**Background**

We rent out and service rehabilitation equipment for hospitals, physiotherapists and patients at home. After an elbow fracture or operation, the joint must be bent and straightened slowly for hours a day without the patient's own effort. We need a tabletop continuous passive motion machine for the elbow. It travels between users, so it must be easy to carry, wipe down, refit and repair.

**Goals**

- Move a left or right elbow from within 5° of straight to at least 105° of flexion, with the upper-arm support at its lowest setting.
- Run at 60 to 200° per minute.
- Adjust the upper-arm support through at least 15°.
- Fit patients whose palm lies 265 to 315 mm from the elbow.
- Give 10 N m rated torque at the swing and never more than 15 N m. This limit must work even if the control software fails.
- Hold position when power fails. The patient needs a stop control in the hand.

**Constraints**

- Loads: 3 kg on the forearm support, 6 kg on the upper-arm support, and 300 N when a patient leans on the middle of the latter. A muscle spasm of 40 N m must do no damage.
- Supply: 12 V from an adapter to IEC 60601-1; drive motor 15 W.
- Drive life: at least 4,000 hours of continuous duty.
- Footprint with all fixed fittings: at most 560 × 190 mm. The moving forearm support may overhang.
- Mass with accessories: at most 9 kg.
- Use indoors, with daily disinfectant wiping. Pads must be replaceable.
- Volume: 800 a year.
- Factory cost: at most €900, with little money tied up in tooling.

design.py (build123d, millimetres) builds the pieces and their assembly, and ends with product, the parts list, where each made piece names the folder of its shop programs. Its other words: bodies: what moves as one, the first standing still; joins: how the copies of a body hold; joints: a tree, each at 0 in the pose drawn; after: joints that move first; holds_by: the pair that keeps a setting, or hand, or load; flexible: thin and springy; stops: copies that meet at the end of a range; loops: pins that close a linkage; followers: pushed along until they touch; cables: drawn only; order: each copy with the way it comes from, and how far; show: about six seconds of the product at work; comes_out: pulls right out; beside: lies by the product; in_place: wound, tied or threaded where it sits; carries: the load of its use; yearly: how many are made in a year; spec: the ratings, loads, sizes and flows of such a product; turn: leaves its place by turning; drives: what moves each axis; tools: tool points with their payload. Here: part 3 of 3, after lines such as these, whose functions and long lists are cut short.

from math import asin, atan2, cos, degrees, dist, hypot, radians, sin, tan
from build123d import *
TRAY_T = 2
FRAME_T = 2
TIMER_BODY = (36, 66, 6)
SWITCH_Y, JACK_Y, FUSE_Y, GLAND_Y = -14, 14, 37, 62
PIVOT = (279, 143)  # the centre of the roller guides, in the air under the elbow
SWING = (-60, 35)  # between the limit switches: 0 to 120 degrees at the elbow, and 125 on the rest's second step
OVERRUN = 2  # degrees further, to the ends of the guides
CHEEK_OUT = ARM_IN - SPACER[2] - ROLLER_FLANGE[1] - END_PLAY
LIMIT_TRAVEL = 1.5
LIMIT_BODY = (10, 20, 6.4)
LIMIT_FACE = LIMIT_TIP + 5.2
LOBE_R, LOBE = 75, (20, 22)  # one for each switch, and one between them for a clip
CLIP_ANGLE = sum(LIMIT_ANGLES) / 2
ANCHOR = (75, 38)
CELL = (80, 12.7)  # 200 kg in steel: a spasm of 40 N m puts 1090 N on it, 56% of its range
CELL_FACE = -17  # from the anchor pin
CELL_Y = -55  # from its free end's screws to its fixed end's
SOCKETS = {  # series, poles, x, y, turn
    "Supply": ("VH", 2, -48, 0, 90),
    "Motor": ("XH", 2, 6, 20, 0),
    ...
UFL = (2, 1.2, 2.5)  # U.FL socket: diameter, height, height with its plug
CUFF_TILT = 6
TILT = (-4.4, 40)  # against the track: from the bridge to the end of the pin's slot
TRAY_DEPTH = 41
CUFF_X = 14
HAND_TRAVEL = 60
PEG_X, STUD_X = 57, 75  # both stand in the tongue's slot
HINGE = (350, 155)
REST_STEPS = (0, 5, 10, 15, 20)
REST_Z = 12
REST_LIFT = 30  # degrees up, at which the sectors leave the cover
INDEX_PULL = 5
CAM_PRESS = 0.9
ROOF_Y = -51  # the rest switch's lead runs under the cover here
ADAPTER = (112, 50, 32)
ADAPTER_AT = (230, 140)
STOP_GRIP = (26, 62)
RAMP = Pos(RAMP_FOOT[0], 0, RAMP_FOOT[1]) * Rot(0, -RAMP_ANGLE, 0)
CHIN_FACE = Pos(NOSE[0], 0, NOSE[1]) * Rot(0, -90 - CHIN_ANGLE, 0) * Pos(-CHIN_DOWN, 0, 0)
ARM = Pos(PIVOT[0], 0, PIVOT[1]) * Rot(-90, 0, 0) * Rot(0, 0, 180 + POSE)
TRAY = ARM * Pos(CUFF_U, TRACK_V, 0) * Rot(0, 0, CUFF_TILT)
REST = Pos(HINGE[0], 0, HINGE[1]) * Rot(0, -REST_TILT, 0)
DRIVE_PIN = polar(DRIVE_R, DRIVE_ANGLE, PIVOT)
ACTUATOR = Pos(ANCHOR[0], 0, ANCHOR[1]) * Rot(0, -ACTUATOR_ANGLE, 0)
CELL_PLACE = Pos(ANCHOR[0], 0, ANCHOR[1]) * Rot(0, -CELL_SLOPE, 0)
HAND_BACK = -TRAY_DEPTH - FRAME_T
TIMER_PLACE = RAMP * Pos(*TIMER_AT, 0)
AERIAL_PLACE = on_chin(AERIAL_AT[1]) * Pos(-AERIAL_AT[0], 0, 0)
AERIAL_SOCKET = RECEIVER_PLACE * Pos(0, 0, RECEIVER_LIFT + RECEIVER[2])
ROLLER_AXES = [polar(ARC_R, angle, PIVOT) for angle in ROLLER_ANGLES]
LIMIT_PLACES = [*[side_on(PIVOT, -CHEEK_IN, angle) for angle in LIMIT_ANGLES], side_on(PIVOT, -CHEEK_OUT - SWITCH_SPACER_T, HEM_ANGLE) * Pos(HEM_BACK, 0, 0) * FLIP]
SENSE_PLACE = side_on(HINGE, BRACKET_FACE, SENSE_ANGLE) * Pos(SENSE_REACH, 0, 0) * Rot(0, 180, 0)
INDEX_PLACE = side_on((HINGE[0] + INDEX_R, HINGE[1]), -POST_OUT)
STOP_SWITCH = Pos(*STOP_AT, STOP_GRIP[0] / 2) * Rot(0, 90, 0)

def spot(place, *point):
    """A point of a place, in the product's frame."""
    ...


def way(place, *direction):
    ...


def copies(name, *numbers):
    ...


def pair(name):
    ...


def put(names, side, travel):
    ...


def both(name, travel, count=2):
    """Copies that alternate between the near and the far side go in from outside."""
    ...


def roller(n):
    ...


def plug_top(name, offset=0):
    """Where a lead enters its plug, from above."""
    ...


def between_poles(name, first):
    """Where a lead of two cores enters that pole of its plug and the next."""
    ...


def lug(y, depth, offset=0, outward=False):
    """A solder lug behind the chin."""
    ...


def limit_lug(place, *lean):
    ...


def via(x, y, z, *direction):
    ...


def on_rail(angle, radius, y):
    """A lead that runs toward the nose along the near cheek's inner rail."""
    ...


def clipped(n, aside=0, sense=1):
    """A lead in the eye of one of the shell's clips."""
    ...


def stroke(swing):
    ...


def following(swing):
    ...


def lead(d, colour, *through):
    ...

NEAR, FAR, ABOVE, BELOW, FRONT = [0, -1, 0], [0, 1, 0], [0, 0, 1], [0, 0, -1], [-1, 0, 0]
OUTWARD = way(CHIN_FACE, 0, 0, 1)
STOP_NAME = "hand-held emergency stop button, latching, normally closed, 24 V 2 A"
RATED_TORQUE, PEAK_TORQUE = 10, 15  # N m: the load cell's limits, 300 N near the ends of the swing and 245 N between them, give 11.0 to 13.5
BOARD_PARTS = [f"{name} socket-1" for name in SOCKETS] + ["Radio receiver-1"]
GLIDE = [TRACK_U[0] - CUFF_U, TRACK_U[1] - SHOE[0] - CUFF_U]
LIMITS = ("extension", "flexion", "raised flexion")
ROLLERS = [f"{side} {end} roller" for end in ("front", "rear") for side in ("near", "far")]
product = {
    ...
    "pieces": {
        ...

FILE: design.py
        "Stop grip": {"bought": STOP_NAME, "material": "ABS", "finish": "#e0b81e plastic", "grams": 30},
        "Stop button": {"bought": STOP_NAME, "material": "ABS", "finish": "red plastic", "grams": 4},
        "Tail buffer": {"bought": "self-adhesive rubber buffer 20 x 6", "material": "rubber", "finish": "black rubber", "grams": 2},
        "Table clamp": {"bought": "light screw clamp, opening 100, throat 50, with plastic caps", "material": "steel", "finish": "zinc steel", "grams": 300},
    },
    "bodies": {
        "base": ["Cover-1", "Floor-1"],
        "arms": ["Roller axle-1", "Drive rod-1", "Bridge-1", "Bridge bumper-1", *copies("Arm screw, thread lock", *range(1, 7)),
                 *[c for name in ("Roller inner ring", "Roller spacer", "Bridge screw, thread lock") for c in copies(name, 1, 2, 3, 4)],
                 *[c for name in ("Swing arm", "Roller stub", "Bridge pin") for c in pair(name)]],
        **{name: roller(n)[:1] for n, name in enumerate(ROLLERS, 1)},
        "shoes": [*pair("Slide shoe"), *pair("Tilt pin")],
        "cradle": ["Forearm tray-1", "Forearm pad-1", "Forearm strap-1", "Cuff pad-1", "Cuff sleeve-1", "Guide peg-1", "Clamp stud-1",
                   *[c for name in ("Tray nut", "Spring washer", "Slide sleeve", "Slide screw, thread lock") for c in pair(name)]],
        "hand": ["Hand plate-1", "Hand pad-1", "Hand strap-1"],
        "thumb nut": ["Thumb nut-1"],
        "rest": ["Rest frame-1", "Rest tray-1", "Rest pad-1", *copies("Strap loop", 1, 2, 3, 4), *pair("Inner strap"), *pair("Outer strap"), *pair("Strap tab")],
        "actuator": ["Actuator case-1", *pair("Eye bush")],
        "rod": ["Actuator rod-1"],
        "index pin": ["Index pin-1"],
        **{f"{name} plunger": [f"Limit plunger-{n}"] for n, name in enumerate((*LIMITS, "rest"), 1)},
    },
    "joins": [
        *[["Cover-1", c, "weld"] for c in pair("Side frame") + pair("Rest post")],  # TIG, ground flush at the corners
        *[[bar, c, "weld"] for bar in copies("Cross bar", 1, 2, 3) for c in ("Cover-1", *pair("Side frame"))],  # stitch welds, inside
        ["Rest frame-1", "Rest tray-1", "weld"],  # spot welds
        *[[c, "Cover-1", "press"] for c in copies("Floor nut", *range(1, 7)) + pair("Foot nut")],
        *[[c, "Floor-1", "press"] for c in copies("Standoff", 1, 2, 3, 4) + copies("Foot nut", 3, 4)],
        ["Tail buffer-1", "Floor-1", "glue"],
        *[[f"Frame nut-{n}", f"Side frame-{2 - n % 2}", "press"] for n in range(1, 13)],
        *[[c, "Forearm tray-1", "weld"] for c in pair("Tray nut")],  # projection welds
        *[[c, "Forearm tray-1", "press"] for c in ("Guide peg-1", "Clamp stud-1")],
        *[[a, b, "press"] for x, y in (("Bridge pin", "Swing arm"), ("Tilt pin", "Slide shoe")) for a, b in zip(pair(x), pair(y))],
        *[[c, "Actuator case-1", "press"] for c in pair("Eye bush")],
        *[[c, "Cover-1", "glue"] for c in pair("Slot wiper")],  # wipers, clips and bumper are self-adhesive
        *[[c, "Cover-1", "glue"] for c in copies("Cable clip", 1, 2, 3, 4, 5)], ["Cable clip-6", "Near cheek-1", "glue"],
        ["Bridge bumper-1", "Bridge-1", "glue"], ["Forearm pad-1", "Forearm tray-1", "glue"], ["Hand pad-1", "Hand plate-1", "glue"], ["Rest pad-1", "Rest tray-1", "glue"],
        ["Timer case-1", "Cover-1", "snap"], ["Power switch-1", "Cover-1", "snap"],
        ["Power plug-1", "Power jack-1", "press"],  # held by the jack's spring contact, and pulled out by hand
        *[[c, "Control board-1", "solder"] for c in BOARD_PARTS],
        *[[f"{name} plug-1", f"{name} socket-1", "press"] for name in SOCKETS],  # held by the header's friction lock
        ["Aerial plug-1", "Radio receiver-1", "press"],  # held by its spring fingers
        ["Forearm strap-1", "Forearm tray-1", "tie"], ["Hand strap-1", "Hand plate-1", "tie"],  # threaded through its slots, and closed by hook and loop
        ["Cuff pad-1", "Forearm strap-1", "sew"], ["Cuff sleeve-1", "Forearm strap-1", "sew"],
        *[[c, "Rest tray-1", "tie"] for c in copies("Strap loop", 1, 2, 3, 4)],  # folded round the bar of its slot; one seam closes it and holds the strap
        *[[f"{layer} strap-{n}", f"Strap loop-{2 * n - near}", "sew"] for layer, near in (("Inner", 1), ("Outer", 0)) for n in (1, 2)],
        *[[a, b, "sew"] for a, b in zip(pair("Strap tab"), pair("Outer strap"))],
    ],
    "joints": [
        {"name": "swing", "type": "hinge", "on": "base", "moves": "arms", "at": [PIVOT[0], 0, PIVOT[1]], "axis": FAR, "range": list(SWING)},
        *[{"name": name, "type": "hinge", "on": "arms", "moves": name, "at": at, "axis": FAR}
          for name, at in zip(ROLLERS, [[x, side * CHEEK_OUT, z] for x, z in ROLLER_AXES for side in (-1, 1)])],
        {"name": "rock", "type": "hinge", "on": "base", "moves": "actuator", "at": [ANCHOR[0], 0, ANCHOR[1]], "axis": NEAR},
        {"name": "stroke", "type": "slide", "on": "actuator", "moves": "rod", "at": spot(ACTUATOR, 150, 0, 0), "axis": way(ACTUATOR, 1, 0, 0), "range": [stroke(SWING[1] + OVERRUN / 4), stroke(SWING[0] - OVERRUN / 4)]},
        {"name": "glide", "type": "slide", "on": "arms", "moves": "shoes", "at": spot(TRAY, 0, 0, 0), "axis": way(ARM, 1, 0, 0), "range": GLIDE, "holds_by": ["Slide shoe-1", "Swing arm-1"]},
        {"name": "tray tilt", "type": "hinge", "on": "shoes", "moves": "cradle", "at": spot(TRAY, 0, 0, 0), "axis": FAR, "range": [end - CUFF_TILT for end in TILT], "holds_by": "posed"},  # the strapped forearm sets it; the empty tray lies on the bridge
        {"name": "hand clamp", "type": "screw", "on": "cradle", "moves": "thumb nut", "at": spot(TRAY, STUD_X, HAND_BACK, 0), "axis": way(TRAY, 0, -1, 0), "pitch": 0.7, "range": [0, 7 * 360], "comes_out": True},
        {"name": "hand length", "type": "slide", "on": "cradle", "moves": "hand", "at": spot(TRAY, STUD_X, -TRAY_DEPTH, 0), "axis": way(TRAY, 1, 0, 0),
         "range": [0, HAND_TRAVEL], "after": {"hand clamp": 180}, "holds_by": ["Thumb nut-1", "Hand plate-1"]},
        {"name": "index", "type": "slide", "on": "base", "moves": "index pin", "at": spot(INDEX_PLACE, 0, 0, 0), "axis": NEAR, "range": [0, INDEX_PULL], "holds_by": ["Index pin-1", "Index body-1"]},
        {"name": "rest tilt", "type": "hinge", "on": "base", "moves": "rest", "at": [HINGE[0], 0, HINGE[1]], "axis": NEAR,
         "range": [REST_STEPS[0], REST_STEPS[-1]], "after": {"index": INDEX_PULL}, "holds_by": ["Index pin-1", "Rest frame-1"]},
        *[{"name": f"{end} limit", "type": "slide", "on": "base", "moves": f"{end} plunger", "at": spot(place, LIMIT_FACE, 0, -LIMIT_BODY[2] / 2), "axis": way(place, 1, 0, 0), "range": [0, LIMIT_TRAVEL]}
          for end, place in zip(LIMITS, LIMIT_PLACES)],
        {"name": "rest switch", "type": "slide", "on": "base", "moves": "rest plunger", "at": spot(SENSE_PLACE, LIMIT_FACE, 0, -LIMIT_BODY[2] / 2), "axis": way(SENSE_PLACE, 1, 0, 0),
         "range": [-CAM_PRESS, LIMIT_TRAVEL - CAM_PRESS]},
    ],
    "stops": [{"joint": "tray tilt", "at": end - CUFF_TILT, "between": between} for end, between in zip(TILT, (["Thumb nut-1", "Bridge-1"], ["Forearm tray-1", "Tilt pin-1"]))],
    "loops": [{"between": ["rod", "arms"], "at": [DRIVE_PIN[0], 0, DRIVE_PIN[1]], "axis": FAR}],
    "followers": [*[{"joint": f"{end} limit", "between": [f"Limit plunger-{n}", cam], "toward": -1} for n, (end, cam) in enumerate(zip(LIMITS, ("Drive rod-1", "Drive rod-1", "Swing arm-1")), 1)],
                  {"joint": "rest switch", "between": ["Limit plunger-4", "Rest frame-1"], "toward": -1}],
    "drives": [{"joint": "swing", "by": ["Actuator case-1", "Actuator rod-1"], "rated": RATED_TORQUE, "peak": PEAK_TORQUE, "speed": 3.3, "brake": True}],  # no brake, but a worm that locks itself
    "tools": [{"on": "Forearm tray-1", "at": spot(TRAY, CUFF_X, TRAY_T - TRAY_DEPTH, 0), "payload_kg": 3}],
    # Rails: 12 V, 5 A from the adapter, through jack, fuse T 2.5 A and rocker switch to J1; 5 V, 0.1 A from the board's 78M05.
    # Actuator motor (12 V, 0.7 A at the force limit, chopped at 1.1 A, its rating): DRV8870 bridge behind the stop relay, J2, motor lead with a loop at the rocking case.
    # Load cell: 5 V and an analogue input, J7. At 245 N of push or pull, an LM393 window comparator pulls that way's input of the bridge low, whatever the controller does.
    # Two more LM393 raise that limit to 300 N while the position sensor gives 0.25 to 0.88 V or 3.89 to 4.75 V, near the ends of the stroke. A resistor pulls an open signal to ground, which leaves 245 N.
    # Another LM393 drops the stop relay if the load cell's signal is under 0.25 V or over 4.75 V: plug off, signal or 5 V core open, or a short. Ground has two cores.
    # Stop button (normally closed): in series with the relay's coil, J3, stop lead through the gland; it cuts the bridge's supply.
    # Limit switches (normally closed): each in series with one input of the bridge, J4, so the motor can still back away.
    # A third, in series with the flexion switch, ends flexion early and stays open beyond. The rest switch (normally open, J8) bridges it on the two lower steps only, so an open lead gives the shorter stroke.
    # Actuator's position sensor: 5 V and an analogue input, J5. Timer: 5 V and a pulse for each stroke, J6. Remote: 433 MHz receiver on the board, aerial on the chin.
    # The worm locks itself, so there is no brake to wire, and no wire runs up the arms.
    # Speed, end angles, the lower torque at which the stroke reverses and the stop when the position signal stands still are set by the controller's firmware, which is not part of this design
    "cables": [
        lead(3.5, "black",  # adapter to plug
             via(ADAPTER_AT[0] - ADAPTER[0] / 2 - 14, ADAPTER_AT[1], ADAPTER[2] / 2, -1, 0, 0), via(90, 146, 2, -1, 0, 0), via(-30, 130, 2, -1, -0.6, 0),
             via(-72, 62, 8, 0, -1, 0.3), lug(JACK_Y, -32)),
        lead(1.8, "red", lug(JACK_Y, 13, 2.5), via(41, 23, 60, 1, 0.8, 0.3), lug(FUSE_Y, 29, -3.5, True)),  # jack to fuse
        lead(1.8, "red", lug(FUSE_Y, 29, 3.5), via(52, 20, 68, 0, -1, 0), lug(SWITCH_Y, 17, 3.5, True)),  # fuse to switch
        lead(1.8, "red", lug(SWITCH_Y, 17, -3.5), via(56, -38, 74, 1, -1, 0.9), clipped(1, -2.6), via(109, -50, 70, 0.2, 0.1, -1), plug_top("Supply", -2)),  # switch to board
        lead(1.8, "black", lug(JACK_Y, 13, -2.5), via(42, -4, 76, 0.5, -1, 0.4), via(62, -38, 84, 1, -1, 0.2), clipped(1, -4.6), via(109, -46, 70, 0.2, 0.1, -1), plug_top("Supply", 2)),  # return
        lead(4, "black",  # motor, two cores
             ["actuator", spot(ACTUATOR, 30, -18.5, 4), NEAR], via(122, -40, 60, 1, -0.3, 0.2), via(150, -33, 56, 1, 0.5, -0.4), plug_top("Motor")),
        lead(3, "grey",  # actuator's position, three cores
             ["actuator", spot(ACTUATOR, 22, -18.5, 4), NEAR], via(118, -46, 64, 1, -0.4, 0.2), via(186, -42, 54, 1, 0.1, -0.3), plug_top("Sensor")),
        lead(3, "grey",  # load cell, four cores
             ["base", spot(CELL_PLACE, CELL_FACE - CELL[1] / 2, CELL_Y + 17, CELL[1] / 2), way(CELL_PLACE, 0, 0, 1)], via(62, -35, 54, 1, 0.2, 0.2), via(104, -28, 44, 1, 0.1, -0.1), via(131, -24, 40, 1, 0, -0.1), plug_top("Force")),
        lead(4, "black",  # stop button, two cores
             ["base", spot(STOP_SWITCH, 0, 0, -STOP_GRIP[1] - 12), FRONT], via(220, 98, 2.2, -1, 0, 0), via(20, 104, 2.2, -1, 0, 0), via(-42, 88, 16, -0.2, -1, 0.6),
             lug(GLAND_Y, -22), lug(GLAND_Y, 8), via(38, 56, 72, 0.5, -0.6, 1), clipped(0, 2.5, -1), via(56, -36, 88, 0.5, -1, 0),
             clipped(1, 3.5), via(119, -64, 66, 0.2, -0.2, -1), plug_top("Stop")),
        lead(1.8, "black",  # aerial, coaxial
             ["base", spot(AERIAL_PLACE, 0, 0, -7), way(CHIN_FACE, 0, 0, -1)], via(44, 49, 50, 0.4, 0, 1), via(50, 44, 78, 0.1, -0.5, 1), clipped(0, -2.5, -1), via(60, -33, 88, 0.5, -1, 0),
             clipped(1), via(130, -56, 66, 0.5, -0.2, -1), via(143, -60, 32, 0.5, -0.1, -1), ["base", spot(AERIAL_SOCKET, -4, 0, UFL[2] - 0.9), [1, 0, 0]]),
        lead(2.4, "blue",  # rest switch, two cores; it keeps above the sweep of both rods
             limit_lug(SENSE_PLACE, 0, 0), clipped(2, 0, -1), via(HINGE[0], ROOF_Y, 139, -1, 0, 0), clipped(3, 0, -1), clipped(4, 0, -1), via(196, -52, 86, -0.6, 0, -1), via(184, -60, 50, -0.1, -0.4, -1), plug_top("Rest")),
        lead(2.4, "blue",  # extension limit, two cores, J4.1 and J4.2; it keeps inside the rollers' sweep
             limit_lug(LIMIT_PLACES[0], -1, -0.5), on_rail(326, 83, -56), on_rail(CLIP_ANGLE, LOBE_R, -59), on_rail(256, 81, -51), via(226, -48, 58, -0.7, -0.3, -1), between_poles("Limit", 1)),
        lead(2.4, "blue",  # flexion limit, two cores, J4.3 and J4.4
             limit_lug(LIMIT_PLACES[1], -0.4, -0.2), via(226, -52, 66, -0.6, 0.3, -1), via(213, -51, 46, -0.5, -0.1, -1), between_poles("Limit", 3)),
        lead(2.4, "blue",  # raised flexion limit, two cores, J4.4 and J4.5
             limit_lug(LIMIT_PLACES[2], 3, 0), via(191, -71, 45, -1, 0.5, 1), via(189, -62, 56, 0.4, 0.7, 0.5), via(204, -50, 54, 0.8, 0.5, -1), between_poles("Limit", 4)),
        lead(3, "grey",  # timer, three cores
             ["base", spot(TIMER_PLACE, -8, -TIMER_BODY[1] / 2, -4.5), NEAR], via(208, -38, 90, -0.6, -0.7, -0.7), via(194, -54, 52, 0, -0.4, -1), plug_top("Timer")),
    ],
    "order": [
        *[{"group": f"frame {n}", "steps": [{"put": [f"Side frame-{n}"]}, put(copies("Frame nut", *range(n, 13, 2)), inward, 5)]} for n, inward in ((1, FAR), (2, NEAR))],
        {"group": "rest switch", "steps": [{"put": ["Switch bracket-1"]}, put(["Limit switch-4", "Limit plunger-4"], NEAR, 10), put(copies("Switch screw, thread lock", 7, 8), NEAR, 14)]},
        {"group": "shell", "steps": [
            {"put": ["Cover-1"]}, put(copies("Floor nut", *range(1, 7)) + pair("Foot nut"), ABOVE, 6),
            put("@frame 1", NEAR, 20), put(copies("Cross bar", 1, 2, 3), FAR, 170), put("@frame 2", FAR, 20), put(pair("Rest post"), ABOVE, 30),  # then welded, drilled and coated
            put("Hinge block-1", ABOVE, 20), {"put": ["@rest switch"], "path": [[0, 0, -30], [-50, 0, 0], [0, 0, -110]]}, put(pair("Block screw"), BELOW, 18),
            put(pair("Guide block"), ABOVE, 30), *both("Post screw", 10, 4),
            put(pair("Slot wiper"), way(RAMP, 0, 0, -1), 10),
            put(["Timer case-1", "Timer display-1", *pair("Timer key")], way(RAMP, 0, 0, 1), 20),
            put(["Power switch-1", "Power jack-1", "Fuse holder-1", "Cable gland-1", "Aerial-1"], OUTWARD, 32),
            {"put": [*pair("Jack nut"), *pair("Panel nut")], "path": [way(CHIN_FACE, 0, 0, -32), [30, 0, 0], [0, 0, -75]]},
            {"put": ["Cable clip-1"], "path": [[0, 0, -15], [20, 0, 0], [0, 0, -90]]}, put(copies("Cable clip", 2, 3, 4, 5), BELOW, 150)]},  # the shell's leads are laid in them now, and their plugs led out through the near hatch

        {"group": "near wall", "steps": [
            {"put": ["Near cheek-1"]}, *[put([f"Limit switch-{n}", f"Limit plunger-{n}"], FAR, 10) for n in (1, 2)], put(copies("Switch screw, thread lock", 1, 2, 3, 4), FAR, 14),
            put("Switch spacer-1", NEAR, 10), put(["Limit switch-3", "Limit plunger-3"], NEAR, 10), put(copies("Switch screw, thread lock", 5, 6), NEAR, 14),
            put("Cable clip-6", FAR, 10), put(pair("Tie rod"), FAR, 10), put(copies("Tie screw", 1, 3), NEAR, 14)]},
        *[{"group": f"journal {n}", "steps": [{"put": [journal]}, put(roller(n), outward, 14), put(f"Roller spacer-{n}", outward, 6)]}
          for n, journal, outward in ((1, "Roller stub-1", NEAR), (2, "Roller stub-2", FAR), (3, "Roller axle-1", NEAR))],
        {"group": "far arm", "steps": [{"put": ["Swing arm-2"]}, put("@journal 2", NEAR, 8), put("Arm screw, thread lock-2", FAR, 14)]},
        {"group": "actuator", "steps": [{"put": ["Actuator case-1", "Actuator rod-1"]}, *both("Eye bush", 9)]},
        {"group": "swing", "steps": [
            {"put": ["Swing arm-1"]}, put("@journal 1", FAR, 8), put("@journal 3", FAR, 8), put("Drive rod-1", FAR, 8), put(copies("Arm screw, thread lock", 1, 3, 5), NEAR, 14),
            put("@near wall", FAR, 145), put("@actuator", FAR, 100), put("Far cheek-1", FAR, 40), put(copies("Tie screw", 2, 4), FAR, 14),
            put(roller(4), FAR, 14), put("Roller spacer-4", FAR, 6), put("@far arm", FAR, 16), put(copies("Arm screw, thread lock", 4, 6), FAR, 14)]},  # the third switch is then set in the play of its holes, so that the hem presses it 0.5 past its click
        {"group": "board", "steps": [{"put": ["Control board-1"]}, put(BOARD_PARTS, ABOVE, 10)]},
        {"group": "anchor", "steps": [
            {"put": ["Load cell-1"]}, put(["Anchor clevis-1", "Cell block-1"], way(CELL_PLACE, 1, 0, 0), 10),
            put(pair("Clevis screw, thread lock"), way(CELL_PLACE, 1, 0, 0), 40), put(pair("Cell screw, thread lock"), way(CELL_PLACE, 1, 0, 0), 45)]},
        {"group": "hand", "steps": [{"put": ["Hand plate-1"]}, put("Hand pad-1", way(TRAY, 0, 1, 0), 40)]},
        {"group": "cradle", "steps": [
            {"put": ["Forearm tray-1"]}, put("Tray nut-1", FAR, 5), put("Tray nut-2", NEAR, 5), put(["Guide peg-1", "Clamp stud-1"], way(TRAY, 0, 1, 0), 10),  # then coated
            put("Forearm pad-1", way(TRAY, 0, 1, 0), 60), put("@hand", way(TRAY, 0, -1, 0), 30), put("Thumb nut-1", way(TRAY, 0, -1, 0), 8)]},
        *[{"group": f"runner {n}", "steps": [{"put": [f"Slide shoe-{n}"]}, put(f"Tilt pin-{n}", inward, 8)]} for n, inward in ((1, FAR), (2, NEAR))],
        *[{"group": f"shoe {n}", "steps": [{"put": [f"Slide sleeve-{n}"]}, put(f"Spring washer-{n}", inward, 10), put(f"@runner {n}", inward, 10)]} for n, inward in ((1, FAR), (2, NEAR))],
        {"group": "rest", "steps": [{"put": ["Rest frame-1"]}, put("Rest tray-1", way(REST, 0, 0, 1), 20), put("Rest pad-1", way(REST, 0, 0, 1), 20),
                                    *[{"put": [c], "in_place": "threaded"} for c in copies("Strap loop", 1, 2, 3, 4) + pair("Inner strap") + pair("Outer strap")], put(pair("Strap tab"), NEAR, 10)]},
        {"put": ["Floor-1"]}, put(copies("Standoff", 1, 2, 3, 4), BELOW, 10), put(copies("Foot nut", 3, 4), ABOVE, 6),
        put("@board", ABOVE, 15), put(copies("Board screw", 1, 2, 3, 4), ABOVE, 20),
        put("@anchor", ABOVE, 30), put(copies("Cell block screw, thread lock", 1, 2, 3, 4), BELOW, 14),
        put("@swing", ABOVE, 60), put(copies("Stand screw, thread lock", *range(1, 7)), BELOW, 10), put("Actuator pin-1", FAR, 42), put("E-clip-1", ABOVE, 14),
        put([f"{name} plug-1" for name in ("Motor", "Limit", "Sensor", "Force")], ABOVE, 150),
        {"put": ["@shell"], "path": [[0, 0, 50], [15, 0, 20], [0, 0, 60], way(ARM, 220, 0, 0)]},
        put(copies("Floor screw", *range(1, 7)), BELOW, 10), put(copies("Suction foot", 1, 2, 3, 4), BELOW, 12), put("Tail buffer-1", BELOW, 10),
        *[{"put": [f"{name} plug-1"], "path": [[0, 0, 18], [0, -60, 0]]} for name in ("Aerial", "Supply", "Stop", "Rest", "Timer")],
        *both("Side panel", 10), *both("Panel screw", 8, 12),
        {**put("@rest", ABOVE, 70), "turn": {"at": [HINGE[0], 0, HINGE[1]], "axis": NEAR, "angle": REST_LIFT}},
        *both("Hinge sleeve", 6), *both("Hinge screw, thread lock", 14),
        put(["Index body-1", "Index pin-1"], NEAR, 18), *both("Guide screw", 18),
        put("@cradle", way(TRAY, 0, 1, 0), 80), put("@shoe 1", NEAR, 14), put("@shoe 2", FAR, 14), *both("Slide screw, thread lock", 18),
        put("Bridge-1", way(ARM, 0, -1, 0), 45), *both("Bridge pin", 8), *both("Bridge screw, thread lock", 8, 4), put("Bridge bumper-1", way(ARM, 0, -1, 0), 10),
        *[{"put": [c], "in_place": "threaded"} for c in ("Hand strap-1", "Forearm strap-1")], put("Cuff pad-1", way(TRAY, -1, 0, 0), 90), put("Cuff sleeve-1", way(TRAY, 0, 1, 0), 30),
        put("Power plug-1", OUTWARD, 12), put(["Remote-1", "Adapter-1"], ABOVE, 40), put(["Stop grip-1", "Stop button-1"], ABOVE, 40), put("Table clamp-1", ABOVE, 40),
    ],
    "show": [
        *[{"move": following(swing), "seconds": seconds} for swing, seconds in ((-30, 0.9), (SWING[0] + 1, 0.9), (-30, 0.9), (0, 0.9), (SWING[1] - 1, 1.2))],
        {"move": {"swing": 0, "glide": 0, "tray tilt": 0}, "seconds": 1.2},
    ],
    "carries": [{"on": ["Forearm tray-1"], "newtons": 30}, {"on": ["Rest tray-1"], "newtons": 60}],
    "beside": ["Remote-1", "Adapter-1", "Stop grip-1", "Stop button-1", "Table clamp-1"],
    "spec": {
        "grams": 8170 + 630,
        "volts": 12, "watts": 15,
        "work": [{"drive": "stroke", "by": "motor", "out": "swing", "travel": SWING[1] - SWING[0], "newtons": 1000 * PEAK_TORQUE, "rated": 600}],  # the actuator as sold; the load cell stops it at 245, or at 300 near the ends
        "loads": [{"joint": "swing", "newton_metres": PEAK_TORQUE}, {"on": "Rest tray-1", "newtons": 300, "way": BELOW, "at": spot(REST, 50, 0, REST_Z + FRAME_T)}],
    },
}
